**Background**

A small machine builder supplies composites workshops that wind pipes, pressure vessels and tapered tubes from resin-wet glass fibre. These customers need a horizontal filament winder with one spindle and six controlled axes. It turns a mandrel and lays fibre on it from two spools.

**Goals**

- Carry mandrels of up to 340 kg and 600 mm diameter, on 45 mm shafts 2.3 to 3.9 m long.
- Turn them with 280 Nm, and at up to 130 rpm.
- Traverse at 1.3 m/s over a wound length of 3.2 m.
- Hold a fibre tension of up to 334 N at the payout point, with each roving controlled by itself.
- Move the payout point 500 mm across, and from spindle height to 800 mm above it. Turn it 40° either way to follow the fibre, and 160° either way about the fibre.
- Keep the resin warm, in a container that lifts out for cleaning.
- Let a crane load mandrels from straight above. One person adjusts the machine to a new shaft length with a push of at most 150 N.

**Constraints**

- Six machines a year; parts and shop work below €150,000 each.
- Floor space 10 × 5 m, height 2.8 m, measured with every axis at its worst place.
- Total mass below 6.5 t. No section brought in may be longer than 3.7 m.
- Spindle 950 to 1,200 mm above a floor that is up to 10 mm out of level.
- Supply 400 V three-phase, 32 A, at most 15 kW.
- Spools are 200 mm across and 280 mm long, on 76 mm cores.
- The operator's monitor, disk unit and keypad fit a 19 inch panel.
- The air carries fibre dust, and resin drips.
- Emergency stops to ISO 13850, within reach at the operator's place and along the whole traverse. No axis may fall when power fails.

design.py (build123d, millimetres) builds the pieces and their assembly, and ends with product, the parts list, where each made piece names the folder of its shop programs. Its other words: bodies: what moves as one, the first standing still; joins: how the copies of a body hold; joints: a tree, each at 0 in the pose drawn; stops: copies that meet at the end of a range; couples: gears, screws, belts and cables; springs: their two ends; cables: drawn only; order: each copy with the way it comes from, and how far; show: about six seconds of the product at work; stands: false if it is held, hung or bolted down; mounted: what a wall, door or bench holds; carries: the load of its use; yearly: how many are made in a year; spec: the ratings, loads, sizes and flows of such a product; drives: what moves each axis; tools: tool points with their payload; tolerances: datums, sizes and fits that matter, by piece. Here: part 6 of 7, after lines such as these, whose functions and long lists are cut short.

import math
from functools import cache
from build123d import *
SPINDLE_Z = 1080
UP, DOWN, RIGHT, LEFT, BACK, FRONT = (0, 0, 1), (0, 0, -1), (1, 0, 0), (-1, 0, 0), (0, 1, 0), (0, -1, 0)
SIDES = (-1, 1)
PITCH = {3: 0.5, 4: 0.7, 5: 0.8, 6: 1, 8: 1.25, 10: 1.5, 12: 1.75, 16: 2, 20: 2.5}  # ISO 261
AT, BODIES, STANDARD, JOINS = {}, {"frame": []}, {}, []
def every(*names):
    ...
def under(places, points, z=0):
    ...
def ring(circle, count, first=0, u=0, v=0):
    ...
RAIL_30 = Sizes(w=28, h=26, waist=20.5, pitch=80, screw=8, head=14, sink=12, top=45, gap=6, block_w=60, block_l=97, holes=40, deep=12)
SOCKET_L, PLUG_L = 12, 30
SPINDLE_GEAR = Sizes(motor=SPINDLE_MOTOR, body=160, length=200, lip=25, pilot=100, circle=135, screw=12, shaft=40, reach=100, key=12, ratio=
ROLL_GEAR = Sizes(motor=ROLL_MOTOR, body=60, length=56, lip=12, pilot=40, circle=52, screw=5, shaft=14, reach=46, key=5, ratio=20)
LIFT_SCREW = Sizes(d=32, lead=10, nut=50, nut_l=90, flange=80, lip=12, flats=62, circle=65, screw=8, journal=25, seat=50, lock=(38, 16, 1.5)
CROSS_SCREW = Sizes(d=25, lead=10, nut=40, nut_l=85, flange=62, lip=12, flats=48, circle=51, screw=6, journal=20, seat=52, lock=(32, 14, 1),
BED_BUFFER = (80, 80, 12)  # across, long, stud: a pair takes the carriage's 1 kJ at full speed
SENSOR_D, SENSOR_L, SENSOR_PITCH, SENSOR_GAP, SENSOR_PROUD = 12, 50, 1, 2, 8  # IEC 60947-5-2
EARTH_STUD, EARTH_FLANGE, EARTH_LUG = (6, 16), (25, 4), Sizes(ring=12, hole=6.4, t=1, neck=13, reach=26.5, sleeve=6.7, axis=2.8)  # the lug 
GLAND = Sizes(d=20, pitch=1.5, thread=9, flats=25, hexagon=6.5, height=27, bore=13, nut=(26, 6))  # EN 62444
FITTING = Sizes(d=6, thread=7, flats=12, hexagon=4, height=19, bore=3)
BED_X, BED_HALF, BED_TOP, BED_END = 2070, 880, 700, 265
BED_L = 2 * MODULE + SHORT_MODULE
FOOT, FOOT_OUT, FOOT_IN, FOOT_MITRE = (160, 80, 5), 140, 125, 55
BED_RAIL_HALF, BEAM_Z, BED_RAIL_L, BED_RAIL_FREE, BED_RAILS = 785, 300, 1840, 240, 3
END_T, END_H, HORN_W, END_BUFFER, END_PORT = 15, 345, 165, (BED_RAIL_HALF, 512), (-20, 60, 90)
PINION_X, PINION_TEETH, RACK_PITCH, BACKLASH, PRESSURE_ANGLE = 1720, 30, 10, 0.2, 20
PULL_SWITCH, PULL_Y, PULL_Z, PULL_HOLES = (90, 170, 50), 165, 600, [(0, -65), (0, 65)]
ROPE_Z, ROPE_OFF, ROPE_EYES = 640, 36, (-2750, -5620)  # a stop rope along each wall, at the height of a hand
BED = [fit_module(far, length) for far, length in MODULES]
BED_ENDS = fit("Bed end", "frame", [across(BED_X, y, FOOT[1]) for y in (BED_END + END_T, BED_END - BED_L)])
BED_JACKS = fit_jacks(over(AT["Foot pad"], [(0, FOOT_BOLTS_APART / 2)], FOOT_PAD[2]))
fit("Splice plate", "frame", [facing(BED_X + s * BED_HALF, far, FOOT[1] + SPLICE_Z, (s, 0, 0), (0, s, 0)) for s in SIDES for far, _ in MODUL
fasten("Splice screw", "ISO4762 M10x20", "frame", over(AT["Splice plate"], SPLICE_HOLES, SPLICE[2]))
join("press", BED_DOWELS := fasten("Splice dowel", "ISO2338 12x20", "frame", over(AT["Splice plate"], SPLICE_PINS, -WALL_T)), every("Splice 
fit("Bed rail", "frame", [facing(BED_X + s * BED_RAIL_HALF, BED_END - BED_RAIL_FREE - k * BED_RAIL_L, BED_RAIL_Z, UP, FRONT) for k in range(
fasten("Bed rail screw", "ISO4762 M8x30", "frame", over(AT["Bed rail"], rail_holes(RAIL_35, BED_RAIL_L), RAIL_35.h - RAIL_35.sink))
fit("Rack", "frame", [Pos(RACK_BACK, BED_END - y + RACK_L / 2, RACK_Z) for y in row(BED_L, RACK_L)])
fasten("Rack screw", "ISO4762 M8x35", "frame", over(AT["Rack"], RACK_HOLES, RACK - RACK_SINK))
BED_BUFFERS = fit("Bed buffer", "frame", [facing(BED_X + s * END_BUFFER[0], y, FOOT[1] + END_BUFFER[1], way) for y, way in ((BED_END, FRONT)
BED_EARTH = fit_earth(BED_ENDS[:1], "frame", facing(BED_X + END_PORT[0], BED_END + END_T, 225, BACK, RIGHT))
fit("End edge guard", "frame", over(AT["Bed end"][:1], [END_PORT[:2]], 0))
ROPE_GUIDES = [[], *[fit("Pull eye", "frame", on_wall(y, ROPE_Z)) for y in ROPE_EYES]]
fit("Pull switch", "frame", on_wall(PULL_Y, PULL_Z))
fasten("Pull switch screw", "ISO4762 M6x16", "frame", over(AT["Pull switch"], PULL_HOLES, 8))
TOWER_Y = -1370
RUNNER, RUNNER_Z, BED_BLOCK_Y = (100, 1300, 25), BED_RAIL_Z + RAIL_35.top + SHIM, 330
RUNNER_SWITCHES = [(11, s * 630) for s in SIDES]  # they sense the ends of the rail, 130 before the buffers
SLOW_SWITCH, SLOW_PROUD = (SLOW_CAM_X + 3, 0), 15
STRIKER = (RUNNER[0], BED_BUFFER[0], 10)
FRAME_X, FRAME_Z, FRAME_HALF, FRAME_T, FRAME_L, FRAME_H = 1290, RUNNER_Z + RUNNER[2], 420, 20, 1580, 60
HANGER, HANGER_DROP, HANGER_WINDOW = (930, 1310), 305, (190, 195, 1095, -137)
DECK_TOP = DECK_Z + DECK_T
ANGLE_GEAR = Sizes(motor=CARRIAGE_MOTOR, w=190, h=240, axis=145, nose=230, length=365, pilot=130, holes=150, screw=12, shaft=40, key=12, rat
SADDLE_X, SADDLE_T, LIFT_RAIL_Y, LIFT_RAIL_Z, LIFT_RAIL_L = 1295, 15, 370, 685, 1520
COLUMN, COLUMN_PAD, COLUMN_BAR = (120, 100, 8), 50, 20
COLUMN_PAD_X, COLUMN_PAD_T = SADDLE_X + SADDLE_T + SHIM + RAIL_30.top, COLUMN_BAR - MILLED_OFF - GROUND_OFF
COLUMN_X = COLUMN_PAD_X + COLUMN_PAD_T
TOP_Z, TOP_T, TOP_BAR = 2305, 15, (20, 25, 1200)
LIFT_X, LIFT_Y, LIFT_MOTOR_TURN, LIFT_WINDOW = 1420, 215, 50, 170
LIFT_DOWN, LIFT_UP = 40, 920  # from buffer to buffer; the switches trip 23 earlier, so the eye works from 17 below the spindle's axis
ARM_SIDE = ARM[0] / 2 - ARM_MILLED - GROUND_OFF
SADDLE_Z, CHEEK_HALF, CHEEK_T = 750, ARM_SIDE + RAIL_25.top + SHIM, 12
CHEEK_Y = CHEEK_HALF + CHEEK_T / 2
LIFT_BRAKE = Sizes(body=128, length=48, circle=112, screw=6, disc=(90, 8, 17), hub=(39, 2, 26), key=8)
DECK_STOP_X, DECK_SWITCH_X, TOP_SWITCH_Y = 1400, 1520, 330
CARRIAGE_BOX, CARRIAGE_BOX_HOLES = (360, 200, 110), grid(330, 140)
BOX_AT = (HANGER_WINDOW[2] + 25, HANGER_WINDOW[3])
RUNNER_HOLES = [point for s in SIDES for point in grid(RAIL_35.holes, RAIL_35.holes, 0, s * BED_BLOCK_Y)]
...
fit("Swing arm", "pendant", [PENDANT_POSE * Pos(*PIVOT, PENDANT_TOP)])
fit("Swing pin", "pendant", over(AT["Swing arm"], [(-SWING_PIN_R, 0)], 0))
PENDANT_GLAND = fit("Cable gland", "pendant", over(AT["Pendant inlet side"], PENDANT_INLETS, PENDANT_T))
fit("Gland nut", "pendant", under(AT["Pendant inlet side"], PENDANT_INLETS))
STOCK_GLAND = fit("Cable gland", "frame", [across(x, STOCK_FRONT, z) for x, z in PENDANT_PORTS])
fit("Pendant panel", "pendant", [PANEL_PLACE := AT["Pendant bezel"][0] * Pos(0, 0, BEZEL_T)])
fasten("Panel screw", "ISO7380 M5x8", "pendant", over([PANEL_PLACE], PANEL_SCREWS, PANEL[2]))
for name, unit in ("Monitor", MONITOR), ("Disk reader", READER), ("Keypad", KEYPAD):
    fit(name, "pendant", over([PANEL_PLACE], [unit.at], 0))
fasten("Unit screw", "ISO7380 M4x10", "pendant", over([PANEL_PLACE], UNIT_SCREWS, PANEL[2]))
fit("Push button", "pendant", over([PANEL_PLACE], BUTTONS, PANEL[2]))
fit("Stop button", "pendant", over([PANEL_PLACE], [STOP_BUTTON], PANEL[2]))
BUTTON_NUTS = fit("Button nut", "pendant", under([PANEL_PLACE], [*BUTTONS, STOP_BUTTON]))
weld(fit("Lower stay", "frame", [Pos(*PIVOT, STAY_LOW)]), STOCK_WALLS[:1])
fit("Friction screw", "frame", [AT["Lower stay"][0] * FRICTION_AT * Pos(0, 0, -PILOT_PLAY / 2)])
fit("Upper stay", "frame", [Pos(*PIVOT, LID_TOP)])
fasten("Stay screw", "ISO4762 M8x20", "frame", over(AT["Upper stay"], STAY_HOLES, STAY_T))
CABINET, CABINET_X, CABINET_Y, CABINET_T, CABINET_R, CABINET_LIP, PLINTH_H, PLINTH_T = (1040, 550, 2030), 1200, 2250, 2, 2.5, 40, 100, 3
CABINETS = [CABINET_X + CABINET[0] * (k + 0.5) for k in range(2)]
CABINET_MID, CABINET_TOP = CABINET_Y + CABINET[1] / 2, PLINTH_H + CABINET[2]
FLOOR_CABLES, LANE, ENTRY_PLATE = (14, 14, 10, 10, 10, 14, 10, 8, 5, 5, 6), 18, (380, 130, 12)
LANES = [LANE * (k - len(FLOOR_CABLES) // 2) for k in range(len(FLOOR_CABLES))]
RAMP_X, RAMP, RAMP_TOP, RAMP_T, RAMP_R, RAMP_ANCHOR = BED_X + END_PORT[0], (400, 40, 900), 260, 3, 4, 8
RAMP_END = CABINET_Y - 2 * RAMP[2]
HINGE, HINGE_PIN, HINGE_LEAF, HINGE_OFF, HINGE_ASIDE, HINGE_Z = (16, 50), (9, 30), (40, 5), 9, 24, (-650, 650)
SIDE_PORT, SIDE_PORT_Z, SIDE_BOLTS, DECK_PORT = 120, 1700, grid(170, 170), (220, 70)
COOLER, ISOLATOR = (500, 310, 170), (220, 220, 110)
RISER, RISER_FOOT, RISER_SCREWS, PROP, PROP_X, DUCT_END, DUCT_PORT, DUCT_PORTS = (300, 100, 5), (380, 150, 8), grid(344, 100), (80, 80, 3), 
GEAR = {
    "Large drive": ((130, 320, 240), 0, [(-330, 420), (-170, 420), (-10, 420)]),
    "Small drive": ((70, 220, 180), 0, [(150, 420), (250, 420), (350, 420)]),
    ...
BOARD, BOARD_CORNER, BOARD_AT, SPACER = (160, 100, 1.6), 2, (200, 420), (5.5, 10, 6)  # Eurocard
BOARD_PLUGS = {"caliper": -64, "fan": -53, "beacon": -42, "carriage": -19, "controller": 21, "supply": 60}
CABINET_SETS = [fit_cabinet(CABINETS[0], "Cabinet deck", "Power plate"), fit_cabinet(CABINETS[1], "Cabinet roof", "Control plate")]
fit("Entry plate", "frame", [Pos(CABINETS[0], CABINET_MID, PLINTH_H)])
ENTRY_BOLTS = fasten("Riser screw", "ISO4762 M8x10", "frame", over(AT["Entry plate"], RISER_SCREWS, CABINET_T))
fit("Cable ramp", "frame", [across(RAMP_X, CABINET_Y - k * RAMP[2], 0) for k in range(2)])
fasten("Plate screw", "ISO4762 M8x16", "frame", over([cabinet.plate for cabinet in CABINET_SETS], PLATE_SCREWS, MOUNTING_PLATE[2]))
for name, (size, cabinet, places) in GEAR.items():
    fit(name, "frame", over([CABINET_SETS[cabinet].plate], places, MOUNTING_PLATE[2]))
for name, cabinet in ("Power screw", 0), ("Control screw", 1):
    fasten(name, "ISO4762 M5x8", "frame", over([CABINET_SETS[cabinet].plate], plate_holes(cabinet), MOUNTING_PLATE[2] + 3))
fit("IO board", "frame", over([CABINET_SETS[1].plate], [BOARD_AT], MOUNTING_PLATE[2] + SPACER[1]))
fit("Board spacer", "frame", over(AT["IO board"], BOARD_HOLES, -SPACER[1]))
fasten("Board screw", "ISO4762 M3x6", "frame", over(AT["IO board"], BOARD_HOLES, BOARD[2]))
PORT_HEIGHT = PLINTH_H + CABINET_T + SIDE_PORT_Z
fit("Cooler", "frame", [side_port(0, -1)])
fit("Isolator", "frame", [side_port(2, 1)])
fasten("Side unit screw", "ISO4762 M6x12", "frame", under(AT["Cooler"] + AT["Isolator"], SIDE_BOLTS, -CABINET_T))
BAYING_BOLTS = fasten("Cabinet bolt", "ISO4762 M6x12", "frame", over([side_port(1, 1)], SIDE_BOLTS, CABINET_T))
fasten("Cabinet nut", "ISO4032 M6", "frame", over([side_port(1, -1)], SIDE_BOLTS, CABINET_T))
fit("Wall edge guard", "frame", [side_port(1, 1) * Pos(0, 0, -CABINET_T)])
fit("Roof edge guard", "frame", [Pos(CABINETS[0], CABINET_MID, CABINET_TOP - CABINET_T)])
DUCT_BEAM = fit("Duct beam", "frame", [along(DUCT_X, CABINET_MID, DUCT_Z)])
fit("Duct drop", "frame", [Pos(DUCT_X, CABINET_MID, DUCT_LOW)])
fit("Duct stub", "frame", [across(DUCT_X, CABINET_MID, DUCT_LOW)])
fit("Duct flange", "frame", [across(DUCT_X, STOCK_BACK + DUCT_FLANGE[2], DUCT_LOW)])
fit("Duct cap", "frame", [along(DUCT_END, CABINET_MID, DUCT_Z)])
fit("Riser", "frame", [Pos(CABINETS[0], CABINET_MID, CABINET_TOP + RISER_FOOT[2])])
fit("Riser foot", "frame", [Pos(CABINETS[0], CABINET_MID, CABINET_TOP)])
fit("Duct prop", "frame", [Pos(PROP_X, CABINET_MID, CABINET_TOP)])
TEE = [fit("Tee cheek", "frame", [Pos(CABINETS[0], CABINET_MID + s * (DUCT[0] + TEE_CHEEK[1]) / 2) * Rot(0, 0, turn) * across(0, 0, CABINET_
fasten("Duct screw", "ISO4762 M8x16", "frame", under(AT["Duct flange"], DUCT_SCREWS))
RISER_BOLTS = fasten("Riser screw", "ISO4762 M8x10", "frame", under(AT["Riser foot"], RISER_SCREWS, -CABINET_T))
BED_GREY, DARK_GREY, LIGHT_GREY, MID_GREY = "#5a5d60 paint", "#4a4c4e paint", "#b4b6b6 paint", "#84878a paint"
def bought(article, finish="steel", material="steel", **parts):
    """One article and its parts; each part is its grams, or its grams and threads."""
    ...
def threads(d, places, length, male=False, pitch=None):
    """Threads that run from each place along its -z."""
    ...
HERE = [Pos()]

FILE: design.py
bought("lockable main isolator 400 V 40 A", MID_GREY, "PC", Isolator=(1400, threads(6, under(HERE, SIDE_BOLTS), 14)))


# ---------------------------------------------------------------- Axes

FIBRE_PULL = 334
CARRIAGE_END = RUNNER[1] / 2 + STRIKER[2] + BED_BUFFER[1]
CARRIAGE_RANGE = [BED_END - BED_L + CARRIAGE_END - TOWER_Y, BED_END - CARRIAGE_END - TOWER_Y]
PENDANT_RANGE = [s * SWING - PENDANT_TURN for s in SIDES]
QUILL_RANGE = [-QUILL_OUT, QUILL_TRAVEL - QUILL_OUT]
DANCERS = (1, 2)


def hinge(name, on, at, axis, **words):
    return {"name": name, "type": "hinge", "on": on, "moves": name, "at": list(at), "axis": list(axis), **words}


def slide(name, on, at, axis, travel, **words):
    return {**hinge(name, on, at, axis, **words), "type": "slide", "range": travel}

def shaft(name, on, piece, copy=0):
    """A hinge about a piece's own axis."""
    place = Plane(AT[piece][copy])
    return hinge(name, on, place.origin, place.z_dir)


def geared(follower, driver, ratio, follows, drives):
    return {"follows": follower, "drive": driver, "ratio": ratio, "between": every(follows, drives), "unit": True}


def belted(follower, driver, follows, drives, belt):
    return {"follows": follower, "drive": driver, "between": every(follows, drives), "belt": f"{belt}-1"}


def stop(joint, at, a, b):
    return {"joint": joint, "at": at, "between": [a, b]}


def servo(joint, rated, speed, brake):
    return {"joint": joint, "by": every(f"{joint.capitalize()} motor", f"{joint.capitalize()} rotor"), "rated": rated, "peak": 2.5 * rated, "speed": speed, "brake": brake}


JOINTS = [
    hinge("spindle", "frame", (0, FRONT_CUP, SPINDLE_Z), BACK),
    shaft("spindle gear", "frame", "Spindle gearbox"),
    shaft("spindle rotor", "frame", "Spindle motor"),
    slide("carriage", "frame", (BED_X, TOWER_Y, RUNNER_Z), BACK, CARRIAGE_RANGE),
    shaft("pinion", "carriage", "Pinion"),
    shaft("carriage rotor", "carriage", "Carriage motor"),
    {**slide("lift", "carriage", (COLUMN_PAD_X, TOWER_Y, SADDLE_Z), UP, [-LIFT_DOWN, LIFT_UP]), "moves": "saddle"},
    shaft("lift screw", "carriage", "Lift screw"),
    shaft("lift rotor", "carriage", "Lift motor"),
    # The cross-feed waits for the lift: the control keeps the eye clear of whatever mandrel is loaded
    {**slide("cross", "saddle", (SADDLE_X, TOWER_Y, ARM_RAIL_Z), RIGHT, [-CROSS_IN, CROSS_OUT], after={"lift": MANDREL[0]}), "moves": "arm"},
    shaft("cross screw", "arm", "Cross screw"),
    hinge("yaw", "arm", (YAW_X, TOWER_Y, YAW_TOP), UP, range=[-45, 45]),
    shaft("yaw rotor", "arm", "Yaw motor"),
    hinge("roll", "yaw", (YAW_X, TOWER_Y, EYE_Z), LEFT, range=[-180, 180]),
    shaft("roll gear", "yaw", "Roll gearbox"),
    shaft("roll rotor", "yaw", "Roll motor"),
    shaft("roller", "roll", "Payout roller"),
    shaft("upper roller", "roll", "Payout roller", 1),
    *[hinge(f"dancer {k}", "arm", AT["Dancer arm"][k - 1].position, BACK, range=DANCER_RANGE, holds_by="load") for k in DANCERS],
    *[shaft(f"dancer roller {k}", f"dancer {k}", "Guide roller", 2 * k - 2) for k in DANCERS],
    *[shaft(f"idler {k}", "arm", "Guide roller", 2 * k - 1) for k in DANCERS],
    *[shaft(f"spool {k + 1}", "arm", "Spool", k) for k in range(len(SPOOLS))],
    slide("tailstock", "frame", (0, TAIL_Y, WAY_Z), BACK, [-TAIL_TRAVEL, 0], holds_by=["Rail clamp-1", "Way-1"]),
    slide("quill", "tailstock", (0, QUILL_Y, SPINDLE_Z), BACK, QUILL_RANGE, after={"tailstock": -2 * QUILL_TRAVEL}, holds_by=["Lock lever-1", "Quill-1"]),
    shaft("feed screw", "tailstock", "Feed screw"),
    shaft("tail drum", "quill", "Tail drum"),
    hinge("pendant", "frame", (*PIVOT, PENDANT_Z), UP, range=PENDANT_RANGE, holds_by=["Friction screw-1", "Pivot post-1"]),
]
COUPLES = [
    belted("spindle gear", "spindle", "Drive pulley", "Spindle pulley", "Spindle belt"),
    geared("spindle rotor", "spindle gear", SPINDLE_GEAR.ratio, "Spindle gearbox input", "Spindle gearbox output"),
    {"follows": "pinion", "drive": "carriage", "ratio": 360 / (PINION_TEETH * RACK_PITCH), "between": ["Pinion-1", "Rack-2"], "unit": True},
    geared("carriage rotor", "pinion", ANGLE_GEAR.ratio, "Carriage gearbox input", "Carriage gearbox output"),
    geared("lift screw", "lift", -360 / LIFT_SCREW.lead, "Lift screw", "Lift nut"),
    belted("lift rotor", "lift screw", "Lift motor pulley", "Lift screw pulley", "Lift belt"),
    geared("cross screw", "cross", 360 / CROSS_SCREW.lead, "Cross screw", "Cross nut"),
    geared("yaw rotor", "yaw", -YAW_GEAR.ratio, "Yaw gearbox input", "Yaw gearbox output"),
    belted("roll gear", "roll", "Roll pulley", "Eye pulley", "Roll belt"),
    geared("roll rotor", "roll gear", ROLL_GEAR.ratio, "Roll gearbox input", "Roll gearbox output"),
    {"follows": "feed screw", "drive": "quill", "ratio": -360 / PITCH[FEED], "between": ["Feed screw-1", "Quill-1"]},
]
STOPS = [
    stop("carriage", CARRIAGE_RANGE[0], STRIKERS[0], BED_BUFFERS[2]), stop("carriage", CARRIAGE_RANGE[1], STRIKERS[1], BED_BUFFERS[0]),
    stop("lift", -LIFT_DOWN, CHEEKS[0], LOW_BUFFERS[0]), stop("lift", LIFT_UP, SADDLE[0], HIGH_BUFFERS[0]),
    stop("cross", -CROSS_IN, HANGER_BUFFERS[0], SADDLE[0]), stop("cross", CROSS_OUT, NOSE_BUFFERS[0], CHEEKS[0]),
    stop("tailstock", -TAIL_TRAVEL, "Shoe-1", "Way stop-3"), stop("tailstock", 0, "Shoe-3", "Way stop-1"),
    *[stop("quill", at, "Quill-1", "Quill key-1") for at in QUILL_RANGE],
    *[stop(f"dancer {k}", at, f"Spring post-{2 * k}", f"Dancer side-{k}") for k in DANCERS for at in DANCER_RANGE],
    *[stop("pendant", at, "Swing pin-1", "Upper stay-1") for at in PENDANT_RANGE],
]
SPRINGS = [{"copy": f"Dancer spring-{k}", "from": ["arm", list(place.position)], "to": [f"dancer {k}", list((place * Pos(0, 0, SPRING_L)).position)]} for k, place in zip(DANCERS, AT["Dancer spring"])]
# Each rating is motor torque times gearing less losses; the roll axis is limited to what its belt carries
DRIVES = [servo("spindle", 280, 900, True), servo("carriage", 1600, 1520, True), servo("lift", 5000, 250, True),
          servo("cross", 1300, 500, False), servo("yaw", 40, 180, False), servo("roll", 20, 360, False)]


# ---------------------------------------------------------------- Order of assembly

def copies(what):
    return every(*what.split(", ")) if isinstance(what, str) else what


def put(what, way=UP, travel=300):
    return [{"put": copies(what), "from": list(way), "travel": travel}]


def moved(what, *moves):
    """Several straight moves (way, length), from the place outward."""
    return [{"put": copies(what), "path": [list(Vector(way) * length) for way, length in moves]}]


def axial(what, travel=100, sign=1):
    """Screws, and other pieces that go in along their own z: one step for each direction."""
    ways = {}
    for copy in copies(what):
        name, number = copy.rsplit("-", 1)
        way = Plane(AT[name][int(number) - 1]).z_dir * sign
        ways.setdefault(tuple(round(v, 4) for v in way), []).append(copy)
    return [step for way, names in ways.items() for step in put(names, way, travel)]


def each(what, ways, travel=300):
    return [step for copy, way in zip(copies(what), ways) for step in put([copy], way, travel)]


def wound(what):
    return [{"put": copies(what), "in_place": "wound"}]


def group(name, steps, *moves):
    return [{"group": name, "steps": steps}] + moved([f"@{name}"], *moves)


def motor_steps(name):
    return axial(f"{name} motor, {name} rotor", 150, -1) + axial(f"{name} motor screw", 60)


def jacks(nuts_and_screws):
    return [step for layer in nuts_and_screws for step in put(layer, UP, 60)]


def earthing(stud_lug_nut):
    return [step for piece in stud_lug_nut for step in axial(piece, 30)]


def gearbox(name):
    return f"{name} gearbox, {name} gearbox input, {name} gearbox output"


def cabinet_steps(cabinet):
    steps = put(cabinet.plinth) + put(cabinet.lugs) + put(cabinet.floor) + put(cabinet.sides) + put(cabinet.roof) + put(cabinet.rear, BACK) + earthing(cabinet.earth)
    return steps + put(cabinet.rails, FRONT, 700) + put(cabinet.frame, FRONT) + put(cabinet.pins, FRONT)


ORDER = []
for k, module in enumerate(BED):
    end = put([BED_ENDS[k // 2]], (BACK, None, FRONT)[k]) + put([SLOW_CAMS[k // 2]]) if k != 1 else []
    ORDER += group(f"bed module {k + 1}", [step for layer in module.layers for step in put(layer, UP, 800)] + end + axial(ROPE_GUIDES[k]), (UP, 800))
ORDER += jacks(BED_JACKS) + axial("Splice plate") + axial("Splice screw") + axial(BED_DOWELS)
for k in range(BED_RAILS):
    ORDER += put(every("Bed rail")[2 * k:2 * k + 2])
ORDER += axial("Bed rail screw") + put(every("Rack")[::2]) + put(every("Rack")[1::2]) + axial("Rack screw")
for blocks, y in (every("Bed block")[1::2], BED_BLOCK_Y), (every("Bed block")[::2], -BED_BLOCK_Y):
    ORDER += moved(blocks, (FRONT, TOWER_Y + y - BED_END + BED_L - 80), (UP, 300))
ORDER += put("Bed shim") + earthing(BED_EARTH) + axial(BED_BUFFERS, 40) + wound("End edge guard") + axial("Pull switch") + axial("Pull switch screw")

ORDER += group("carriage", [
    *put(RUNNERS), *each(STRIKERS, (FRONT, BACK) * 2), *put(FRAMES, UP, 400), *earthing(CARRIAGE_EARTH), *put(DECKS), *put("Drive shelf", FRONT), *put("Shelf gusset", DOWN), *put(COLUMNS), *put("Column pad", LEFT), *put(COLUMN_BRACKET, RIGHT),
    *put(every("Cover rib")[:2], FRONT), *put(every("Cover rib")[2:], BACK), *put("Tower top"), *put("Brace", RIGHT, 1000), *put(TOP_EDGE),
    *moved(gearbox("Carriage"), (UP, 130), (FRONT, 600)), *axial(SHELF_WASHERS), *axial("Carriage gearbox screw"), *put("Pinion", DOWN), *axial("Pinion washer"), *axial("Pinion screw"),
    *put("Motor ring", FRONT), *motor_steps("Carriage"),
    *put("Lift foot bearing, Lift foot rings", DOWN), *axial("Lift foot screw"), *axial("Carriage box"), *axial("Carriage box screw"), *axial(CARRIAGE_SWITCHES + SLOW_SWITCHES, 100, -1), *axial(CARRIAGE_NUTS + SLOW_NUTS)], (UP, 900))
ORDER += moved(every("Runner screw")[:len(RUNNER_HOLES)], (UP, 170), (LEFT, 400)) + axial(every("Runner screw")[len(RUNNER_HOLES):])
ORDER += moved("Lift rail", (LEFT, 50), (UP, 30), (LEFT, 300)) + axial("Lift rail screw")
for blocks, z in zip((every("Lift block")[:2], every("Lift block")[2:]), LIFT_BLOCKS):
    ORDER += moved(blocks, (UP, TOP_Z - SADDLE_Z - z - RAIL_30.block_l / 2 - 1), (LEFT, 300))
ORDER += axial("Lift shim") + axial(LIFT_SWITCHES, 60) + axial(LIFT_NUTS, 40) + axial(LOW_BUFFERS + HIGH_BUFFERS, 40) + put("Lift brake, Lift brake disc", UP, 60) + axial("Lift brake screw", 80)
ORDER += group("saddle", put(SADDLE) + put(CHEEKS) + put("Nut shelf", RIGHT), (LEFT, 600)) + axial(SADDLE_BOLTS)
ORDER += put("Lift screw, Lift nut", UP, 1800) + axial("Lift nut screw", 60) + put("Bearing plate") + axial(BEARING_PLATE_BOLTS)
ORDER += put("Lift bearing, Lift bearing rings") + axial("Lift bearing screw") + put("Lift lock nut") + put("Lift screw pulley")
ORDER += group("lift drive", put("Lift motor plate") + motor_steps("Lift") + put("Lift motor pulley"), (UP, 400)) + axial(LIFT_PLATE_BOLTS) + wound("Lift belt")

ORDER += put("Cross screw, Cross nut", RIGHT, 1400) + axial("Cross nut screw", 60)
ORDER += group("arm", [
    *put("Arm tube"), *put("Arm flange", LEFT), *put("Screw hanger", DOWN), *put("Tail plate", RIGHT), *axial("Arm rail"), *axial("Arm rail screw"),
    *[step for k, block in enumerate(every("Arm block")) for step in moved([block], (RIGHT, ARM_RAIL_L - ARM_BLOCKS[k // 2]), ((FRONT, BACK)[k % 2], 200))],
    *axial(CROSS_SWITCHES[1:], 60), *axial(CROSS_NUTS[1:], 40), *axial(HANGER_BUFFERS, 60), *earthing(ARM_EARTH)], (RIGHT, 110), (UP, 300), (RIGHT, 2500))
ORDER += put("Arm shim", UP, 150) + axial("Cheek screw", 40)
ORDER += group("nose", put("Nose plate") + put("Yaw table", LEFT) + put("Table gusset", DOWN) + axial(NOSE_BUFFERS + CROSS_SWITCHES[:1], 60) + axial(CROSS_NUTS[:1], 40), (LEFT, 300)) + axial("Nose screw", 60)
ORDER += put("Cross bearing, Cross bearing rings", RIGHT, 150) + axial("Cross bearing screw", 60) + put("Cross lock nut", RIGHT, 100)
ORDER += put("Cross nose bearing, Cross nose rings", LEFT, 100) + axial("Cross nose screw", 40)
ORDER += moved("Motor angle", (RIGHT, 80), (DOWN, 60), (BACK, 200), (UP, 60), (RIGHT, 1500)) + axial("Motor angle screw", 40) + put("Coupling", RIGHT, 200) + motor_steps("Cross")
ORDER += axial(TAIL_TERMINALS) + axial(TERMINAL_BOLTS[0]) + group("tail box", put("Tail wrap") + each("Tail side", (FRONT, BACK)), (RIGHT, 300)) + axial("Tail screw", 40)
ORDER += group("creel", [
    *put("Creel foot"), *put("Creel plate"), *put(CREEL_BRACKET), *put("Dancer side, Idler post"), *put("Tensioner, Spool chuck", BACK, 400), *axial(TENSIONER_BOLTS),
    *axial(every("Spring post")[::2], 30), *axial("Dancer sensor, Dancer shaft", 100, -1), *axial(sum(SENSOR_BOLTS, []), 40),
    *[step for k, way in zip(DANCERS, (BACK, FRONT)) for step in group(f"dancer {k}", put([f"Dancer arm-{k}"]) + axial([f"Spring post-{2 * k}"]), (way, 12), (UP, 300))],
    *[step for screws, way in zip(DANCER_BOLTS, (BACK, FRONT)) for screw in screws[::-1] for step in moved([screw], (way, 20), (LEFT, 60), (UP, 300))],
    *[step for k, way in enumerate((BACK, BACK, FRONT, FRONT), 1) for step in moved([f"Guide stud-{k}", f"Guide roller-{k}"], (way, DANCER_T + 1), (UP, 300))], *put("Dancer spring")], (UP, 300))
ORDER += axial("Creel screw", 40) + put("Spool", FRONT)
ORDER += put("Drip tray")
ORDER += group("bath", [
    *put("Bath base"), *put("Bath front, Bath back"), *put("Bath trough"), *each("Bath side", (FRONT, BACK)), *each("Lid lug", (FRONT, BACK)), *put("Comb", LEFT), *axial("Comb screw"),
    *axial("Port seal"), *axial("Bath heater, Jacket plug", 250)], (UP, 300)) + moved(BATH_BOLTS, (UP, 220), (LEFT, 1000))
ORDER += group("resin pan", put("Resin pan") + each("Pan side", (FRONT, BACK)), (UP, 300))
ORDER += group("bath lid", [
    *put("Bath lid"), *put("Bar cheek", DOWN), *put(LID_HANDLE), *moved(every("Bath bar")[:-1], (DOWN, 200)), *put(every("Bath bar")[-1:], LEFT), *axial("Bath bar screw")], (UP, 300)) + axial(LID_BOLTS, 40)
ORDER += group("chain shelf", put("Chain shelf") + each(SHELF_BRACKETS, (DOWN, UP)) + put(SADDLE_TERMINALS) + axial(TERMINAL_BOLTS[1]), (DOWN, 10), (RIGHT, 400)) + axial(SHELF_BOLTS, 40)
ORDER += put("Yaw gearbox, Yaw gearbox output", DOWN) + axial("Yaw gearbox screw", 40)
ORDER += group("yaw drive", put("Yaw motor, Yaw rotor") + put("Yaw gearbox input", UP, 60) + axial(WAVE_SET_SCREW, 30), (DOWN, 150)) + axial("Yaw motor screw", 60)
bearing = lambda name, k: [f"{name} bearing outer-{k}", f"{name} bearing inner-{k}"]
ROLLER_STEPS = [step for k in (1, 2) for step in group(f"roller {k}", [
    *put([f"Payout roller-{k}"]), *put(bearing("Roller", 2 * k - 1), BACK), *put([f"Roller sleeve-{k}"], FRONT), *put(bearing("Roller", 2 * k), FRONT)], (LEFT, 100))]
ORDER += group("payout head", [
    *put("Eye housing"), *put("Yaw foot", DOWN), *axial("Eye housing screw"), *put(bearing("Eye", 1), RIGHT), *put("Outer spacer, Inner spacer", RIGHT), *put(bearing("Eye", 2), RIGHT),
    *put("Bearing retainer", RIGHT), *axial("Retainer screw"), *put(gearbox("Roll"), RIGHT), *axial("Roll gearbox screw"), *put("Roll pulley", LEFT), *motor_steps("Roll"), *axial("Tie post"),
    *group("eye", put("Eye tube") + put("Eye pulley", RIGHT) + put("Yoke", LEFT) + axial("Yoke screw") + ROLLER_STEPS + put("Roller shim", LEFT) + axial("Roller pin"), (LEFT, 200)),
    *put("Nut spacer", RIGHT), *put("Eye nut", RIGHT), *wound("Roll belt"), *put("Belt guard"), *axial("Guard screw")], (UP, 300)) + axial("Yaw foot screw", 40)
ORDER += axial("Carriage plug, Yaw plug, Roll plug") + moved("Lift plug", (Plane(AT["Lift plug"][0]).z_dir, 40), (DOWN, 200), (BACK, 600)) + moved("Cross plug", (DOWN, 30), (FRONT, 300), (UP, 60), (RIGHT, 1500))
ORDER += moved("Near cover", (UP, 30), (FRONT, 700)) + moved("Far cover", (UP, 30), (BACK, 700)) + axial(COVER_BOLTS, 40)

ORDER += group("headstock", [
    *put("Skid"), *each("Skid pad", (FRONT, BACK) * 2), *put("Cross tube"), *put(STOCK_BASE), *put(STOCK_WALLS), *axial("Bearing boss"), *put("Brake post", BACK), *each("Headstock side", (LEFT, RIGHT)),
    *put("Buttress side", FRONT), *put("Buttress face", FRONT), *put("Lower stay", FRONT), *earthing(STOCK_EARTH)], (UP, 300)) + jacks(STOCK_JACKS) + axial(STOCK_GLAND)
ORDER += axial("Bearing housing", 150, -1) + axial("Housing screw") + axial("Grease fitting", 40) + each("Spindle cup", (FRONT, BACK), 100)
sealed = lambda k, way, travel: group(f"seal {k}", put([f"Seal cover-{k}"]) + axial([f"Shaft seal-{k}"]), (way, travel))
ORDER += group("spindle", put("Spindle") + sealed(1, BACK, 700) + put(["Spindle cone-1"], BACK, 700), (FRONT, 800))
ORDER += put(["Spindle cone-2"], BACK) + sealed(2, BACK, 300) + axial(SEAL_BOLTS, 60) + put("Seal sleeve", BACK) + put("Spindle nut", BACK) + axial("Spindle key") + put("Spindle pulley", BACK)
ORDER += put("Brake disc", BACK) + axial("Disc screw")
ORDER += group("spindle drive", [
    *put("Stand foot"), *put("Drive stand"), *put("Stand gusset"), *group("spindle gearbox", put("Gearbox plate") + put(gearbox("Spindle"), BACK) + axial("Spindle gearbox screw"), (BACK, 300)),
    *axial(STAND_WASHERS, 40), *axial("Tension screw", 60), *put("Drive pulley", FRONT), *motor_steps("Spindle")],
    (BACK, 250), (UP, 1600)) + axial("Stand screw") + axial("Spindle plug") + wound("Spindle belt")
ORDER += put("Encoder, Encoder hub", BACK, 150) + moved(ENCODER_SET_SCREW, (RIGHT, 30), (UP, 600)) + put("Caliper") + axial("Post screw", 60)
ORDER += group("driver", put("Driver") + put("Driver flange", BACK) + axial("Driver screw") + axial(DRIVER_DOWELS), (FRONT, 100)) + axial("Flange screw", 60)

for k, cabinet in enumerate(CABINET_SETS):
    ORDER += group(f"cabinet {k + 1}", cabinet_steps(cabinet), (UP, 300))
ORDER += axial(BAYING_BOLTS) + axial("Cabinet nut") + axial("Cooler, Isolator") + axial("Side unit screw")
ORDER += group("duct", [
    *put(DUCT_BEAM), *put("Duct cap", RIGHT), *put("Riser, Duct prop, Duct drop", DOWN), *put("Riser foot", DOWN), *put(TEE[0], FRONT), *put(TEE[1], BACK), *put("Duct stub", FRONT), *put("Duct flange", FRONT)], (UP, 1000))
ORDER += axial("Duct screw") + axial(RISER_BOLTS) + wound("Wall edge guard, Roof edge guard")
ORDER += moved("Entry plate", (DOWN, 20), (BACK, 600)) + axial(ENTRY_BOLTS)
ORDER += moved(["Cable ramp-1"], (UP, 50), (FRONT, 100), (UP, 300)) + put(["Cable ramp-2"])
ORDER += put("Power plate, Control plate", FRONT, 700) + axial("Plate screw") + put(", ".join(GEAR), FRONT, 700) + axial("Power screw, Control screw", 700)
ORDER += axial("Board spacer") + axial("IO board") + axial("Board screw")
for k, cabinet in enumerate(CABINET_SETS):
    ORDER += group(f"door {k + 1}", [
        *put(cabinet.door), *put(cabinet.barrels, FRONT), *put(cabinet.ribs, BACK), *earthing(cabinet.door_earth), *put(cabinet.gasket, BACK),
        *[step for layer, way in zip(cabinet.latches, (FRONT, BACK, BACK, BACK)) for step in put(layer, way)]], (UP, HINGE_PIN[1] + 5), (LEFT, 14), (FRONT, 300))
ORDER += group("lid", put("Headstock lid") + put("Hood wrap") + each(HOOD_CHEEKS, (FRONT, BACK)) + put("Fan", DOWN) + axial("Fan screw") + put("Beacon, Lubricator"), (UP, 300))
ORDER += axial("Lid screw")
for k, hatch in enumerate(every("Hatch")):
    ORDER += group(f"hatch {k + 1}", put([hatch]) + axial(HATCH_GRIPS[2 * k:2 * k + 2]), (Plane(AT["Hatch"][k]).z_dir, 100))
ORDER += axial("Hatch screw")
swung = lambda way: Vector(way).rotate(Axis.Z, PENDANT_TURN)
ORDER += group("pendant", [
    *put(PENDANT_WRAP), *each(PENDANT_SIDES, (swung(LEFT), swung(RIGHT))), *put("Pivot post", UP, 700), *put("Swing arm"), *put("Swing pin"), *axial("Pendant bezel"),
    *axial(PENDANT_GLAND), *moved("Gland nut", (swung(LEFT), 250), (swung(FRONT), 400)),
    *group("panel", put("Pendant panel") + axial("Monitor, Disk reader, Keypad", 300, -1) + axial("Unit screw") + axial("Push button, Stop button") + axial(BUTTON_NUTS), (swung(FRONT), 300)),
    *axial("Panel screw")], (UP, 20), (FRONT, 400)) + put("Upper stay") + axial("Stay screw") + axial("Friction screw")

ORDER += group("floor rail", put("Sleeper") + put("Way floor") + put("Way tube") + put("Way"), (UP, 300)) + jacks(RAIL_JACKS) + axial("Way stop")
ORDER += group("mandrel", put("Mandrel shaft") + put(["Mandrel dome-1"], BACK, 900) + put("Mandrel shell", FRONT, 1800) + put(["Mandrel dome-2"], FRONT, 600), (FRONT, 200)) + axial("Drive screw")
ORDER += group("tailstock", [
    *put(TAIL_PLATE), *put(TAIL_POST), *put("Post gusset, Arch rib"), *put("Post cap"), *put("Push handle", LEFT), *axial("Grip", 200), *put("Shoe", DOWN), *axial("Shoe screw"),
    *put("Shoe liner", DOWN), *axial("Stop station"), *axial(STATION_BOLTS)], (UP, 30), (FRONT, 600))
ORDER += put(every("Rail clamp")[::2], LEFT) + put(every("Rail clamp")[1::2], RIGHT) + axial("Clamp bolt")
ORDER += group("tailstock head", [
    *put("Head packer"), *put("Tailstock head"),
    *group("quill", [
        *put("Quill"), *put(["Tail cone-1"], BACK), *group("drum", put("Tail drum") + each("Tail cup", (FRONT, BACK)), (BACK, 200)), *put(["Tail cone-2"], BACK), *put("Drum nut", BACK),
        *put("Tail centre", BACK), *axial("Centre screw"), *put("Feed screw", FRONT), *put("Thrust bearing", FRONT)], (BACK, 300)),
    *put("End cap", FRONT), *axial("End cap screw"), *put("Feed knob", FRONT), *axial("Feed bar"), *axial("Knob screw"), *axial("Quill key, Lock lever"), *axial("Key nut")], (FRONT, 100), (UP, 300)) + axial("Head screw")


# ---------------------------------------------------------------- Cables, fibre and show

def cable(d, *stations, finish="black rubber"):
    """Straight runs with round corners. A station is a point, or the name of the body that carries the points after it."""
    points = []
    for station in stations:
        if isinstance(station, str):
            body = station
        else:
            points.append((body, Vector(station)))
    runs = [b - a for (_, a), (_, b) in zip(points, points[1:])]
    room = [run.length * (0.49 if 0 < k < len(runs) - 1 else 0.98) for k, run in enumerate(runs)]
    through = [(*points[0], runs[0])]
    for k, (body, point) in enumerate(points[1:-1]):
        back = min(5 * d + 10, room[k], room[k + 1])
        through += [(body, point - runs[k].normalized() * back, runs[k]), (body, point + runs[k + 1].normalized() * back, runs[k + 1])]
    through.append((*points[-1], runs[-1]))
    return {"d": d, "finish": finish, "through": [[body, list(point), list(run.normalized())] for body, point, run in through]}


def on(name, x, y, z, copy=0):
    return (AT[name][copy] * Pos(x, y, z)).position


def plug_lead(name, length):
    return [on(f"{name} plug", 0, 0, PLUG_L + length), on(f"{name} plug", 0, 0, PLUG_L)]


def on_copy(copy, x, y, z):
    name, number = copy.rsplit("-", 1)
    return on(name, x, y, z, int(number) - 1)


def switch_lead(copy):
    return [on_copy(copy, 0, 0, -SENSOR_L - length) for length in (0, 35)]


def gland_lead(copy, outside, inside):
    return [on_copy(copy, 0, 0, z) for z in (GLAND.height + outside, -inside)]


def earth(body, *stations, to, length=60):
    """A green and yellow lead that ends in the lug of an earthing point."""
    return cable(5, body, *stations, *[on_copy(to[1][0], EARTH_LUG.reach + out, 0, EARTH_LUG.axis + 0.2 * out) for out in (length, 0)], finish="#8c9a30 plastic")


def terminal(name, copy=0, end=-1, aside=0, length=80):
    """The lead at the bottom (or top) of a unit in a cabinet."""
    _, height, deep = GEAR[name][0]
    return [on(name, aside, end * (height / 2 + out), deep / 2, copy) for out in (0, length)]


def board_lead(plug):
    return [on("IO board", BOARD_PLUGS[plug], -BOARD[1] / 2 - out, BOARD[2] + 3) for out in (0, 100)]


def rel(x, y, z):
    return x, TOWER_Y + y, z


def on_plate(*points):
    """Along the power cabinet's mounting plate."""
    return [on("Power plate", u, v, 50) for u, v in points]


def through_wall(lane):
    """From the control cabinet into the power cabinet."""
    y, z = CABINET_MID + 12 * (lane % 7 - 3), PORT_HEIGHT + 4 - 14 * (lane // 7)
    return [(CABINET_X + CABINET[0] + 90, y, 1250), (CABINET_X + CABINET[0] + 90, y, z), (CABINET_X + CABINET[0] - 90, y, z)]


def down_wall(lane, z):
    stations = through_wall(lane)
    return [*stations, (*stations[-1][:2], z)]


def over_duct(lane):
    """From the power cabinet over to the inside of the headstock."""
    port = CABINETS[0] + DUCT_PORTS[lane % 2]
    riser = ring(28, 5, 0, port, CABINET_MID)[lane // 2]
    x, y, z = (size + 7 * (lane - 4) for size in (DUCT_X, CABINET_MID, DUCT_Z))
    low = z - DUCT_Z + DUCT_LOW
    return [(*riser, PORT_HEIGHT + 100), (*riser, z), (port - 200, y, z), (x, y, z), (x, y, low), (x, STOCK_BACK - 120, low)]


def to_pendant(k):
    """Through the headstock and a pair of glands."""
    return [(-300, 900, 1330 - 30 * k), (-300, 330, 1330 - 30 * k), *gland_lead(STOCK_GLAND[k], 95, 130)[::-1], "pendant", *gland_lead(PENDANT_GLAND[k], 70, 140)]


def under_ramp(lane, high=500):
    """From the power cabinet through its entry plate and along the floor to the bed."""
    slot, x, z = CABINETS[0] + LANES[lane], RAMP_X + LANES[lane], FLOOR_CABLES[lane] / 2
    return [(slot, CABINET_MID, high), (slot, CABINET_MID, z), (x, CABINET_Y + 80, z), (x, RAMP_END - 40, z)]


def trunk(lane, *start, high=1150):
    """A cable under the ramp, along the bed's tray, and round the trailing loop to the carriage box."""
    port, x = (RAMP_X + LANES[lane], FOOT[1] + END_PORT[1]), FRAME_X + HANGER_WINDOW[2] + 19 * (lane - 4)
    return cable(FLOOR_CABLES[lane], "frame", *start, *under_ramp(lane, high), *[(port[0], BED_END + y, port[1]) for y in (80, -100)], (x, -300, FOOT[1] + 12),
                 (x, TRUNK_BEND, FOOT[1] + 12), "carriage", (x, TRUNK_BEND, TRUNK_Z), rel(x, FRAME_HALF, TRUNK_Z))


def from_box(x, y, z):
    """Out of the carriage box through the far frame's window."""
    return ["carriage", rel(x, FRAME_HALF, z), rel(x, y, z)]


def lift_chain(aside, start, end):
    """Down the column from the height start, round the bend, and up to the height end under the saddle box."""
    column, y = COLUMN_X + COLUMN[0] + CHAIN_MID, LIFT_CHAIN_Y + aside
    return ["carriage", rel(column, y, start), rel(column, y, LIFT_BEND), "saddle", rel(LIFT_CHAIN_X, y, LIFT_BEND), rel(LIFT_CHAIN_X, y, end)]

def to_saddle_box(lane):
    aside = 11 * (lane - 2.5)
    rise = LIFT_CHAIN_X - 120, -FRAME_HALF - 55 + aside
    return [*from_box(2400 + aside, -250 + aside, 530), rel(rise[0] + 60, -250 + aside, 530), rel(rise[0], -250 + aside, DECK_TOP + 20), rel(*rise, DECK_TOP + 20), rel(*rise, LIFT_CHAIN_Z + 130),
            *lift_chain(aside, LIFT_CHAIN_Z + 130, NUT_SHELF_Z)]


def cross_chain(aside, more):
    """From the shelf's bracket round the bend to the creel's; more is the length beyond both."""
    y, low, high = CROSS_CHAIN_Y + aside, NUT_SHELF_Z + CHAIN_MID, ARM_TOP + CREEL_T + CHAIN_MID
    return ["saddle", rel(CROSS_CHAIN_ENDS[0] + more, y, low), rel(CROSS_BEND, y, low), "arm", rel(CROSS_BEND, y, high), rel(CROSS_CHAIN_ENDS[1] + more, y, high)]


def into_tail(y, z=800):
    """Along the arm's underside and up into the arm box."""
    x = ARM_X + ARM_L + 35 + abs(y)
    return [rel(ARM_X + ARM_L - 150, y, z), rel(x, y, z), rel(x, y, ARM_BOX_Z - ARM_BOX[1] / 2)]


def to_arm_box(lane):
    aside = 14 * (lane - 1.5)
    y, z, more = LIFT_CHAIN_Y - aside, NUT_SHELF_Z + CHAIN_MID, 110 + aside
    return ["saddle", rel(SADDLE_BOX_SIDE, y, z), rel(CROSS_CHAIN_ENDS[0] + more, y, z), *cross_chain(aside, more), rel(CROSS_CHAIN_ENDS[1] + more, -130, 780), *into_tail(aside, 780)]


def along_arm(y, lane):
    """On the arm's back under the spools, and down its side to the arm box."""
    x, z = CREEL_X + CREEL_FOOT[0] / 2 + 80, ARM_TOP + CREEL_T + 6
    side = math.copysign(ARM_SIDE + 30, lane)
    return [rel(CREEL_X - CREEL_FOOT[0] / 2 - 60, y, z), rel(x - 50, y, z), rel(x, side, z), rel(x, side, 815), *into_tail(lane, 815)]


def head_loop(lane, low):
    """From the saddle box through the saddle plate, and down into the loop that hangs under the arm."""
    y, z, x = SADDLE_PORT[0] + 13 * lane, SADDLE_PORT[1], CHEEK_X - 20 + 30 * lane
    out, box = SADDLE_BOX_SIDE + 60, (LIFT_CHAIN_Y + 45 + 13 * lane, NUT_SHELF_Z + 60)
    return ["saddle", rel(SADDLE_BOX_SIDE, *box), rel(out, *box), rel(out, box[0], z), rel(out - 100, y, z), rel(x, y, z), rel(x + 30, y, low + 120), rel(x - 70, y, low), "arm", rel(x - 200, y, low + 90)]


BOX_SIDES = [FRAME_X + BOX_AT[0] + s * (CARRIAGE_BOX_HOLES[-1][0] - 12) for s in SIDES]
BOX_Y, BOX_Z, SADDLE_BOX_SIDE = FRAME_HALF + CARRIAGE_BOX[2] / 2, FRAME_Z + BOX_AT[1], LIFT_CHAIN_X + ARM_BOX[1] / 2
TRUNK_BEND, TRUNK_Z, LIFT_BEND, CROSS_BEND, CHAIN_BAND = -3800, FRAME_Z - 215, 755, 1850, 40  # where the drag chains turn
DRIVE_OF = {"Spindle": ("Large drive", 0), "Carriage": ("Large drive", 1), "Lift": ("Large drive", 2), "Cross": ("Small drive", 0), "Yaw": ("Small drive", 1), "Roll": ("Small drive", 2)}
BREAKER_OF = {axis: ("Breaker", min(k, 3)) for k, axis in enumerate(DRIVE_OF)}
ISOLATOR_X = CABINET_X + 2 * CABINET[0]
lead_of = lambda axis, **words: terminal(*DRIVE_OF[axis], **words)
rope_lead = lambda k, aside: [on("Pull switch", aside, -PULL_SWITCH[0] / 2 - 5 - out, PULL_SWITCH[2] / 2, k) for out in (0, 150)]
CABLES = [
    # Mains
    cable(22, "frame", (ISOLATOR_X + 55, CABINET_MID + 600, 11), (ISOLATOR_X + 55, CABINET_MID, 11), (ISOLATOR_X + 55, CABINET_MID, PORT_HEIGHT - ISOLATOR[1] / 2)),
    cable(18, "frame", (ISOLATOR_X, CABINET_MID, PORT_HEIGHT + 25), (CABINET_X + 80, CABINET_MID, PORT_HEIGHT + 25), (CABINET_X + 80, CABINET_MID, 1200), *terminal("Line filter", end=1, length=50)[::-1]),
    cable(14, "frame", *terminal("Line filter", aside=25), *on_plate((-230, -360), (-230, -30)), *terminal("Contactor", 0, 1, length=70)[::-1]),
    cable(14, "frame", *terminal("Contactor", 0), *on_plate((-100, -280), (-100, -30)), *terminal("Contactor", 1, 1, length=70)[::-1]),
    *[cable(10, "frame", *terminal("Contactor", 1, aside=6 * k - 6, length=110 - 12 * k), *on_plate((56 - 12 * k, 12 * k - 310), (56 - 12 * k, 10)), *terminal(*breaker, length=45)[::-1])
      for k, breaker in enumerate(dict.fromkeys(BREAKER_OF.values()))],
    *[cable(10, "frame", *terminal(*BREAKER_OF[axis], 1, length=45), *lead_of(axis, aside=20, length=50)[::-1]) for axis in DRIVE_OF],
    cable(8, "frame", *terminal("Contactor", 1, aside=-15, length=150), *terminal("Heater breaker", end=1, length=55)[::-1]),
    cable(8, "frame", *terminal("Line filter", aside=-25), *terminal("Breaker", 4, 1, length=60)[::-1]),
    cable(8, "frame", *terminal("Power supply", end=1), *down_wall(0, 470), *terminal("Breaker", 4)[::-1]),
    *[cable(8, "frame", *lead_of(axis, aside=45, length=60 + 20 * k), *on_plate((GEAR["Braking resistor"][2][k][0], 200 - 20 * k)), terminal("Braking resistor", k, 1)[0]) for k, axis in enumerate(("Lift", "Spindle"))],
    # 24 V and signals
    *[cable(6, "frame", *terminal("Power supply", aside=20 * k - 30, length=120 + 15 * k), *terminal(name, length=130)[::-1]) for k, name in enumerate(("Safety relay", "Tension controller"))],
    cable(6, "frame", *terminal("Power supply", end=1, aside=-20), *terminal("Motion controller", aside=60)[::-1]),
    cable(6, "frame", *terminal("Safety relay", end=1, aside=16), *board_lead("supply")[::-1]),
    cable(6, "frame", *terminal("Safety relay", end=1, aside=-16), *terminal("Motion controller", aside=-100)[::-1]),
    cable(6, "frame", *terminal("Safety relay", end=1, aside=8), *through_wall(3), *lead_of("Roll", end=1, aside=20, length=137)[::-1]),
    cable(6, "frame", *terminal("Power supply", end=1, aside=35), *through_wall(1), (CABINET_X, CABINET_MID - 24, PORT_HEIGHT + 4)),
    cable(8, "frame", *board_lead("controller"), *terminal("Motion controller", aside=100)[::-1]),
    cable(6, "frame", *terminal("Motion controller", aside=-60), *through_wall(2), *lead_of("Roll", end=1, length=137)[::-1]),
    *[cable(6, "frame", *lead_of(a, end=1, aside=20, length=60), *lead_of(b, end=1, aside=-20, length=60)[::-1]) for a, b in zip(DRIVE_OF, list(DRIVE_OF)[1:])],
    *[cable(6, "frame", *terminal("Safety relay", end=1, aside=-8 * k), *down_wall(4 + k, 740), *terminal("Contactor", k, aside=-24, length=175)[::-1]) for k in range(2)],
    # Stop circuit
    cable(FLOOR_CABLES[10], "frame", *terminal("Safety relay", aside=-16, length=60), *down_wall(6, 700), *under_ramp(10),
          *[(x, BED_END + END_T + 4, 280) for x in (RAMP_X + 250, rope_lead(0, 0)[0].X)], *rope_lead(0, 20)[::-1]),
    cable(6, "frame", *rope_lead(0, -20), *[(end.X, BED_END + END_T + 4, end.Z) for _, end in (rope_lead(0, 0), rope_lead(1, 0))], *rope_lead(1, 20)[::-1]),
    *[cable(3, "frame", *[(BED_X + s * (BED_HALF + ROPE_OFF), y, ROPE_Z) for y in (PULL_Y - PULL_SWITCH[0] / 2, *ROPE_EYES)], finish="steel") for s in SIDES],
    cable(7, "frame", *terminal("Safety relay", aside=-8, length=80), *through_wall(12), *over_duct(6), *to_pendant(1), *[on("Stop button", 0, 0, z) for z in (-120, -45)]),
    # The tailstock's lead trails between the ways, and crosses the floor in a conduit that is laid on site
    cable(7, "frame", *rope_lead(0, 0), (rope_lead(0, 0)[0].X, 0, 200), (rope_lead(0, 0)[0].X, 0, 3.5), (1000, -700, 3.5), (330, WAY_END + 70, 3.5), (20, WAY_END + 70, 30),
          (20, TAIL_Y - 1100, 30), "tailstock", (-20, TAIL_Y - 1100, 70), (-20, TAIL_Y + TAIL_BASE[1] - 90, 70), (-20, TAIL_Y + TAIL_BASE[1] - 90, TAIL_Z + 4),
          (0, TAIL_Y + POST[1] / 2 + 12, TAIL_Z + 4), on("Stop station", -35, 0, 12)),
    # Over the duct
    cable(16, "frame", *lead_of("Spindle", length=60), on("Large drive", 0, -220, 360), on("Large drive", 0, 260, 360), *over_duct(4), *plug_lead("Spindle", 800)),
    cable(6, "frame", *terminal("Motion controller", aside=-20), *through_wall(7), *over_duct(0), on("Encoder", 0, -250, 10), on("Encoder", 0, -ENCODER[0] / 2, 10)),
    cable(6, "frame", *board_lead("caliper"), *through_wall(8), *over_duct(1), on("Caliper", -20, 0, 250), on("Caliper", -20, 0, CALIPER[2] / 2)),
    cable(5, "frame", *board_lead("fan"), *through_wall(9), *over_duct(3), on("Fan", 40, 120, 20), on("Fan", 40, FAN[0] / 2, 20)),
    cable(5, "frame", *board_lead("beacon"), *through_wall(10), *over_duct(5), (300, 900, 1400), (300, BEACON_AT[1], 1400), on("Beacon", 0, 0, -150), on("Beacon", 0, 0, -LID_T)),
    cable(12, "frame", *terminal("Motion controller", aside=20), *through_wall(11), *over_duct(2), *to_pendant(0), on("Keypad", 0, -60, -110), on("Keypad", 0, -60, -KEYPAD.deep)),
    cable(6, "pendant", on("Keypad", 0, 60, -KEYPAD.deep), on("Keypad", 0, 60, -70), on("Monitor", 170, 60, -70), on("Monitor", 170, 60, -20), on("Monitor", MONITOR.body[0] / 2, 60, -20)),
    cable(6, "pendant", on("Keypad", -40, -100, -KEYPAD.deep), on("Keypad", -40, -100, -120), on("Disk reader", 196, 0, -120), on("Disk reader", READER.window[0] / 2, 0, -120)),

    *[cable(4, "pendant", on("Keypad", 15 * k - 20, -120, -KEYPAD.deep), on("Keypad", 15 * k - 20, -120, -80), (at * Pos(0, 0, -83)).position, (at * Pos(0, 0, -45)).position)
      for k, at in enumerate(AT["Push button"])],
    # To the carriage
    *[trunk(k, *lead_of(axis, aside=-15, length=50), lead_of(axis, aside=-15, length=50)[1] - (0, 120, 0)) for k, axis in enumerate(list(DRIVE_OF)[1:])],
    trunk(5, *board_lead("carriage"), *down_wall(14, 1300)),
    trunk(6, *terminal("Tension controller", end=1), *down_wall(15, 1300)),
    trunk(7, *terminal("Heater breaker"), high=500),
    trunk(8, *terminal("Motion controller", aside=-40), *down_wall(16, 1300)),
    *[cable(30, "frame", (x, BED_END - BED_L / 2, FOOT[1] + 18), (x, TRUNK_BEND, FOOT[1] + 18), "carriage", (x, TRUNK_BEND, TRUNK_Z), rel(x, -FRAME_HALF, TRUNK_Z), finish="black plastic")
      for x in (FRAME_X + HANGER_WINDOW[2] + s * 115 for s in SIDES)],
    *[cable(12, *lift_chain(s * CHAIN_BAND, LIFT_CHAIN_Z - 20, NUT_SHELF_Z - 30), finish="black plastic") for s in SIDES],
    *[cable(12, *cross_chain(s * CHAIN_BAND, -20), finish="black plastic") for s in SIDES],
    cable(14, *from_box(2455, -500, 500), rel(2000, -500, 590), rel(1890, -560, 590), rel(1890, -800, 590), rel(1890, -950, 710), *plug_lead("Carriage", 56)),
    cable(14, "carriage", rel(BOX_SIDES[0], BOX_Y, BOX_Z), rel(1900, BOX_Y, BOX_Z + 130), rel(1800, BOX_Y, 1900), *plug_lead("Lift", 90)),
    cable(5, *from_box(2340, LIFT_Y, 510), rel(1600, LIFT_Y, 510), on("Lift brake", 180, 0, 24), on("Lift brake", LIFT_BRAKE.body / 2, 0, 24)),
    cable(5, *from_box(2355, -CHEEK_Y, 545), rel(DECK_SWITCH_X, -CHEEK_Y, 545), switch_lead(LIFT_SWITCHES[0])[0]),
    cable(5, "carriage", *switch_lead(LIFT_SWITCHES[1]), rel(1320, 600, 2360), rel(2150, 600, 2360), rel(2150, BOX_Y + 25, BOX_Z + 40), rel(BOX_SIDES[0], BOX_Y + 25, BOX_Z + 40)),
    *[cable(5, "carriage", *switch_lead(switch), rel(2795, y, 690), rel(2765, BOX_Y - 20 * k, 690), rel(2700, BOX_Y - 20 * k, BOX_Z), rel(BOX_SIDES[1], BOX_Y - 20 * k, BOX_Z))
      for k, (switch, y) in enumerate(((CARRIAGE_SWITCHES[0], RUNNER_SWITCHES[0][1]), (SLOW_SWITCHES[0], SLOW_SWITCH[1])))],
    cable(5, "carriage", *switch_lead(CARRIAGE_SWITCHES[1]), rel(2740, BOX_Y + 25, 640), rel(2700, BOX_Y + 25, BOX_Z), rel(BOX_SIDES[1], BOX_Y + 25, BOX_Z)),
    # To the saddle, the arm and the head
    *[cable(10, *to_saddle_box(lane)) for lane in range(6)],
    *[cable(10, *to_arm_box(lane)) for lane in range(4)],
    cable(10, "arm", *plug_lead("Cross", 45)[::-1], rel(2030, -10, 680), rel(2080, -10, 798), *into_tail(-10, 798)),
    cable(5, "arm", *switch_lead(CROSS_SWITCHES[1]), rel(2350, HANGER_SWITCH[0], 825), *into_tail(8, 825)),
    *[cable(5, "arm", *[on("Tensioner", 0, 0, -TENSIONER.length - TENSIONER.fan[1] - out, k) for out in (0, 25)], rel(2300 + 40 * k, 280, 800), *into_tail(25 + 6 * k)) for k in range(len(SPOOLS))],
    *[cable(5, "arm", *[on("Dancer sensor", DANCER_UNIT.body / 2 + out, 0, -DANCER_UNIT.length / 2, k) for out in (0, 50)], *along_arm(s * 90, s * 18)) for k, s in enumerate(SIDES)],
    cable(7, "arm", on("Bath heater", 0, 0, 8), on("Bath heater", 0, 0, 120), *along_arm(0, -27)),
    cable(10, *head_loop(1, 300), rel(700, -170, 700), *plug_lead("Yaw", 100)),
    cable(10, *head_loop(-1, 380), rel(720, -190, 950), "yaw", *plug_lead("Roll", 90)),
    cable(5, *head_loop(0, 470), rel(630, 0, 640), rel(630, CHEEK_Y + 10, 720), *switch_lead(CROSS_SWITCHES[0])[::-1]),
    # Earth
    cable(7, "frame", *terminal("Line filter", length=150), on("Line filter", 0, -280, 140), on("Earth bar", 0, -280, 140), *terminal("Earth bar", length=100)[::-1], finish="#8c9a30 plastic"),
    earth("frame", *terminal("Earth bar", aside=-6, length=100), on("Earth bar", -6, -200, 150), (CABINET_X + 40, CABINET_MID + 100, 765), to=CABINET_SETS[0].earth),
    earth("frame", *terminal("Earth bar", end=1, aside=6, length=50), on("Earth bar", 60, 150, 330), *through_wall(17)[::-1], (CABINET_X + CABINET[0] + 40, CABINET_MID + 150, 800), to=CABINET_SETS[1].earth, length=200),
    *[earth("frame", on_copy(cabinet.earth[1][0], EARTH_LUG.reach, 0, EARTH_LUG.axis), on_copy(cabinet.earth[1][0], 150, 0, 60), to=cabinet.door_earth, length=150) for cabinet in CABINET_SETS],
    earth("frame", *terminal("Earth bar", end=1, length=50), on("Earth bar", 0, 150, 330), *over_duct(7), to=STOCK_EARTH),
    earth("frame", *terminal("Earth bar", aside=6), *under_ramp(9), (RAMP_X + 160, BED_END + 60, 60), to=BED_EARTH, length=120),
    earth("carriage", rel(BOX_SIDES[0] + CARRIAGE_BOX_HOLES[-1][0] - 12, FRAME_HALF + 9, BOX_Z + CARRIAGE_BOX[1] / 2), to=CARRIAGE_EARTH, length=20),
    earth("arm", on("Arm box", -55, -ARM_BOX[1] / 2, 9), to=ARM_EARTH, length=20),
    # Grease hoses to the spindle's bearings
    *[cable(6, "frame", on("Lubricator", 0, 0, -LID_T), on("Lubricator", 0, 0, -200), on("Grease fitting", 0, 0, 130, k) + (0, 0, 200), *[on("Grease fitting", 0, 0, z, k) for z in (130, FITTING.height)], finish="white plastic") for k in range(2)],
]
TOW, ROVING, WINDING_TURN, CIRCUITS = 2, 3, 531, 20
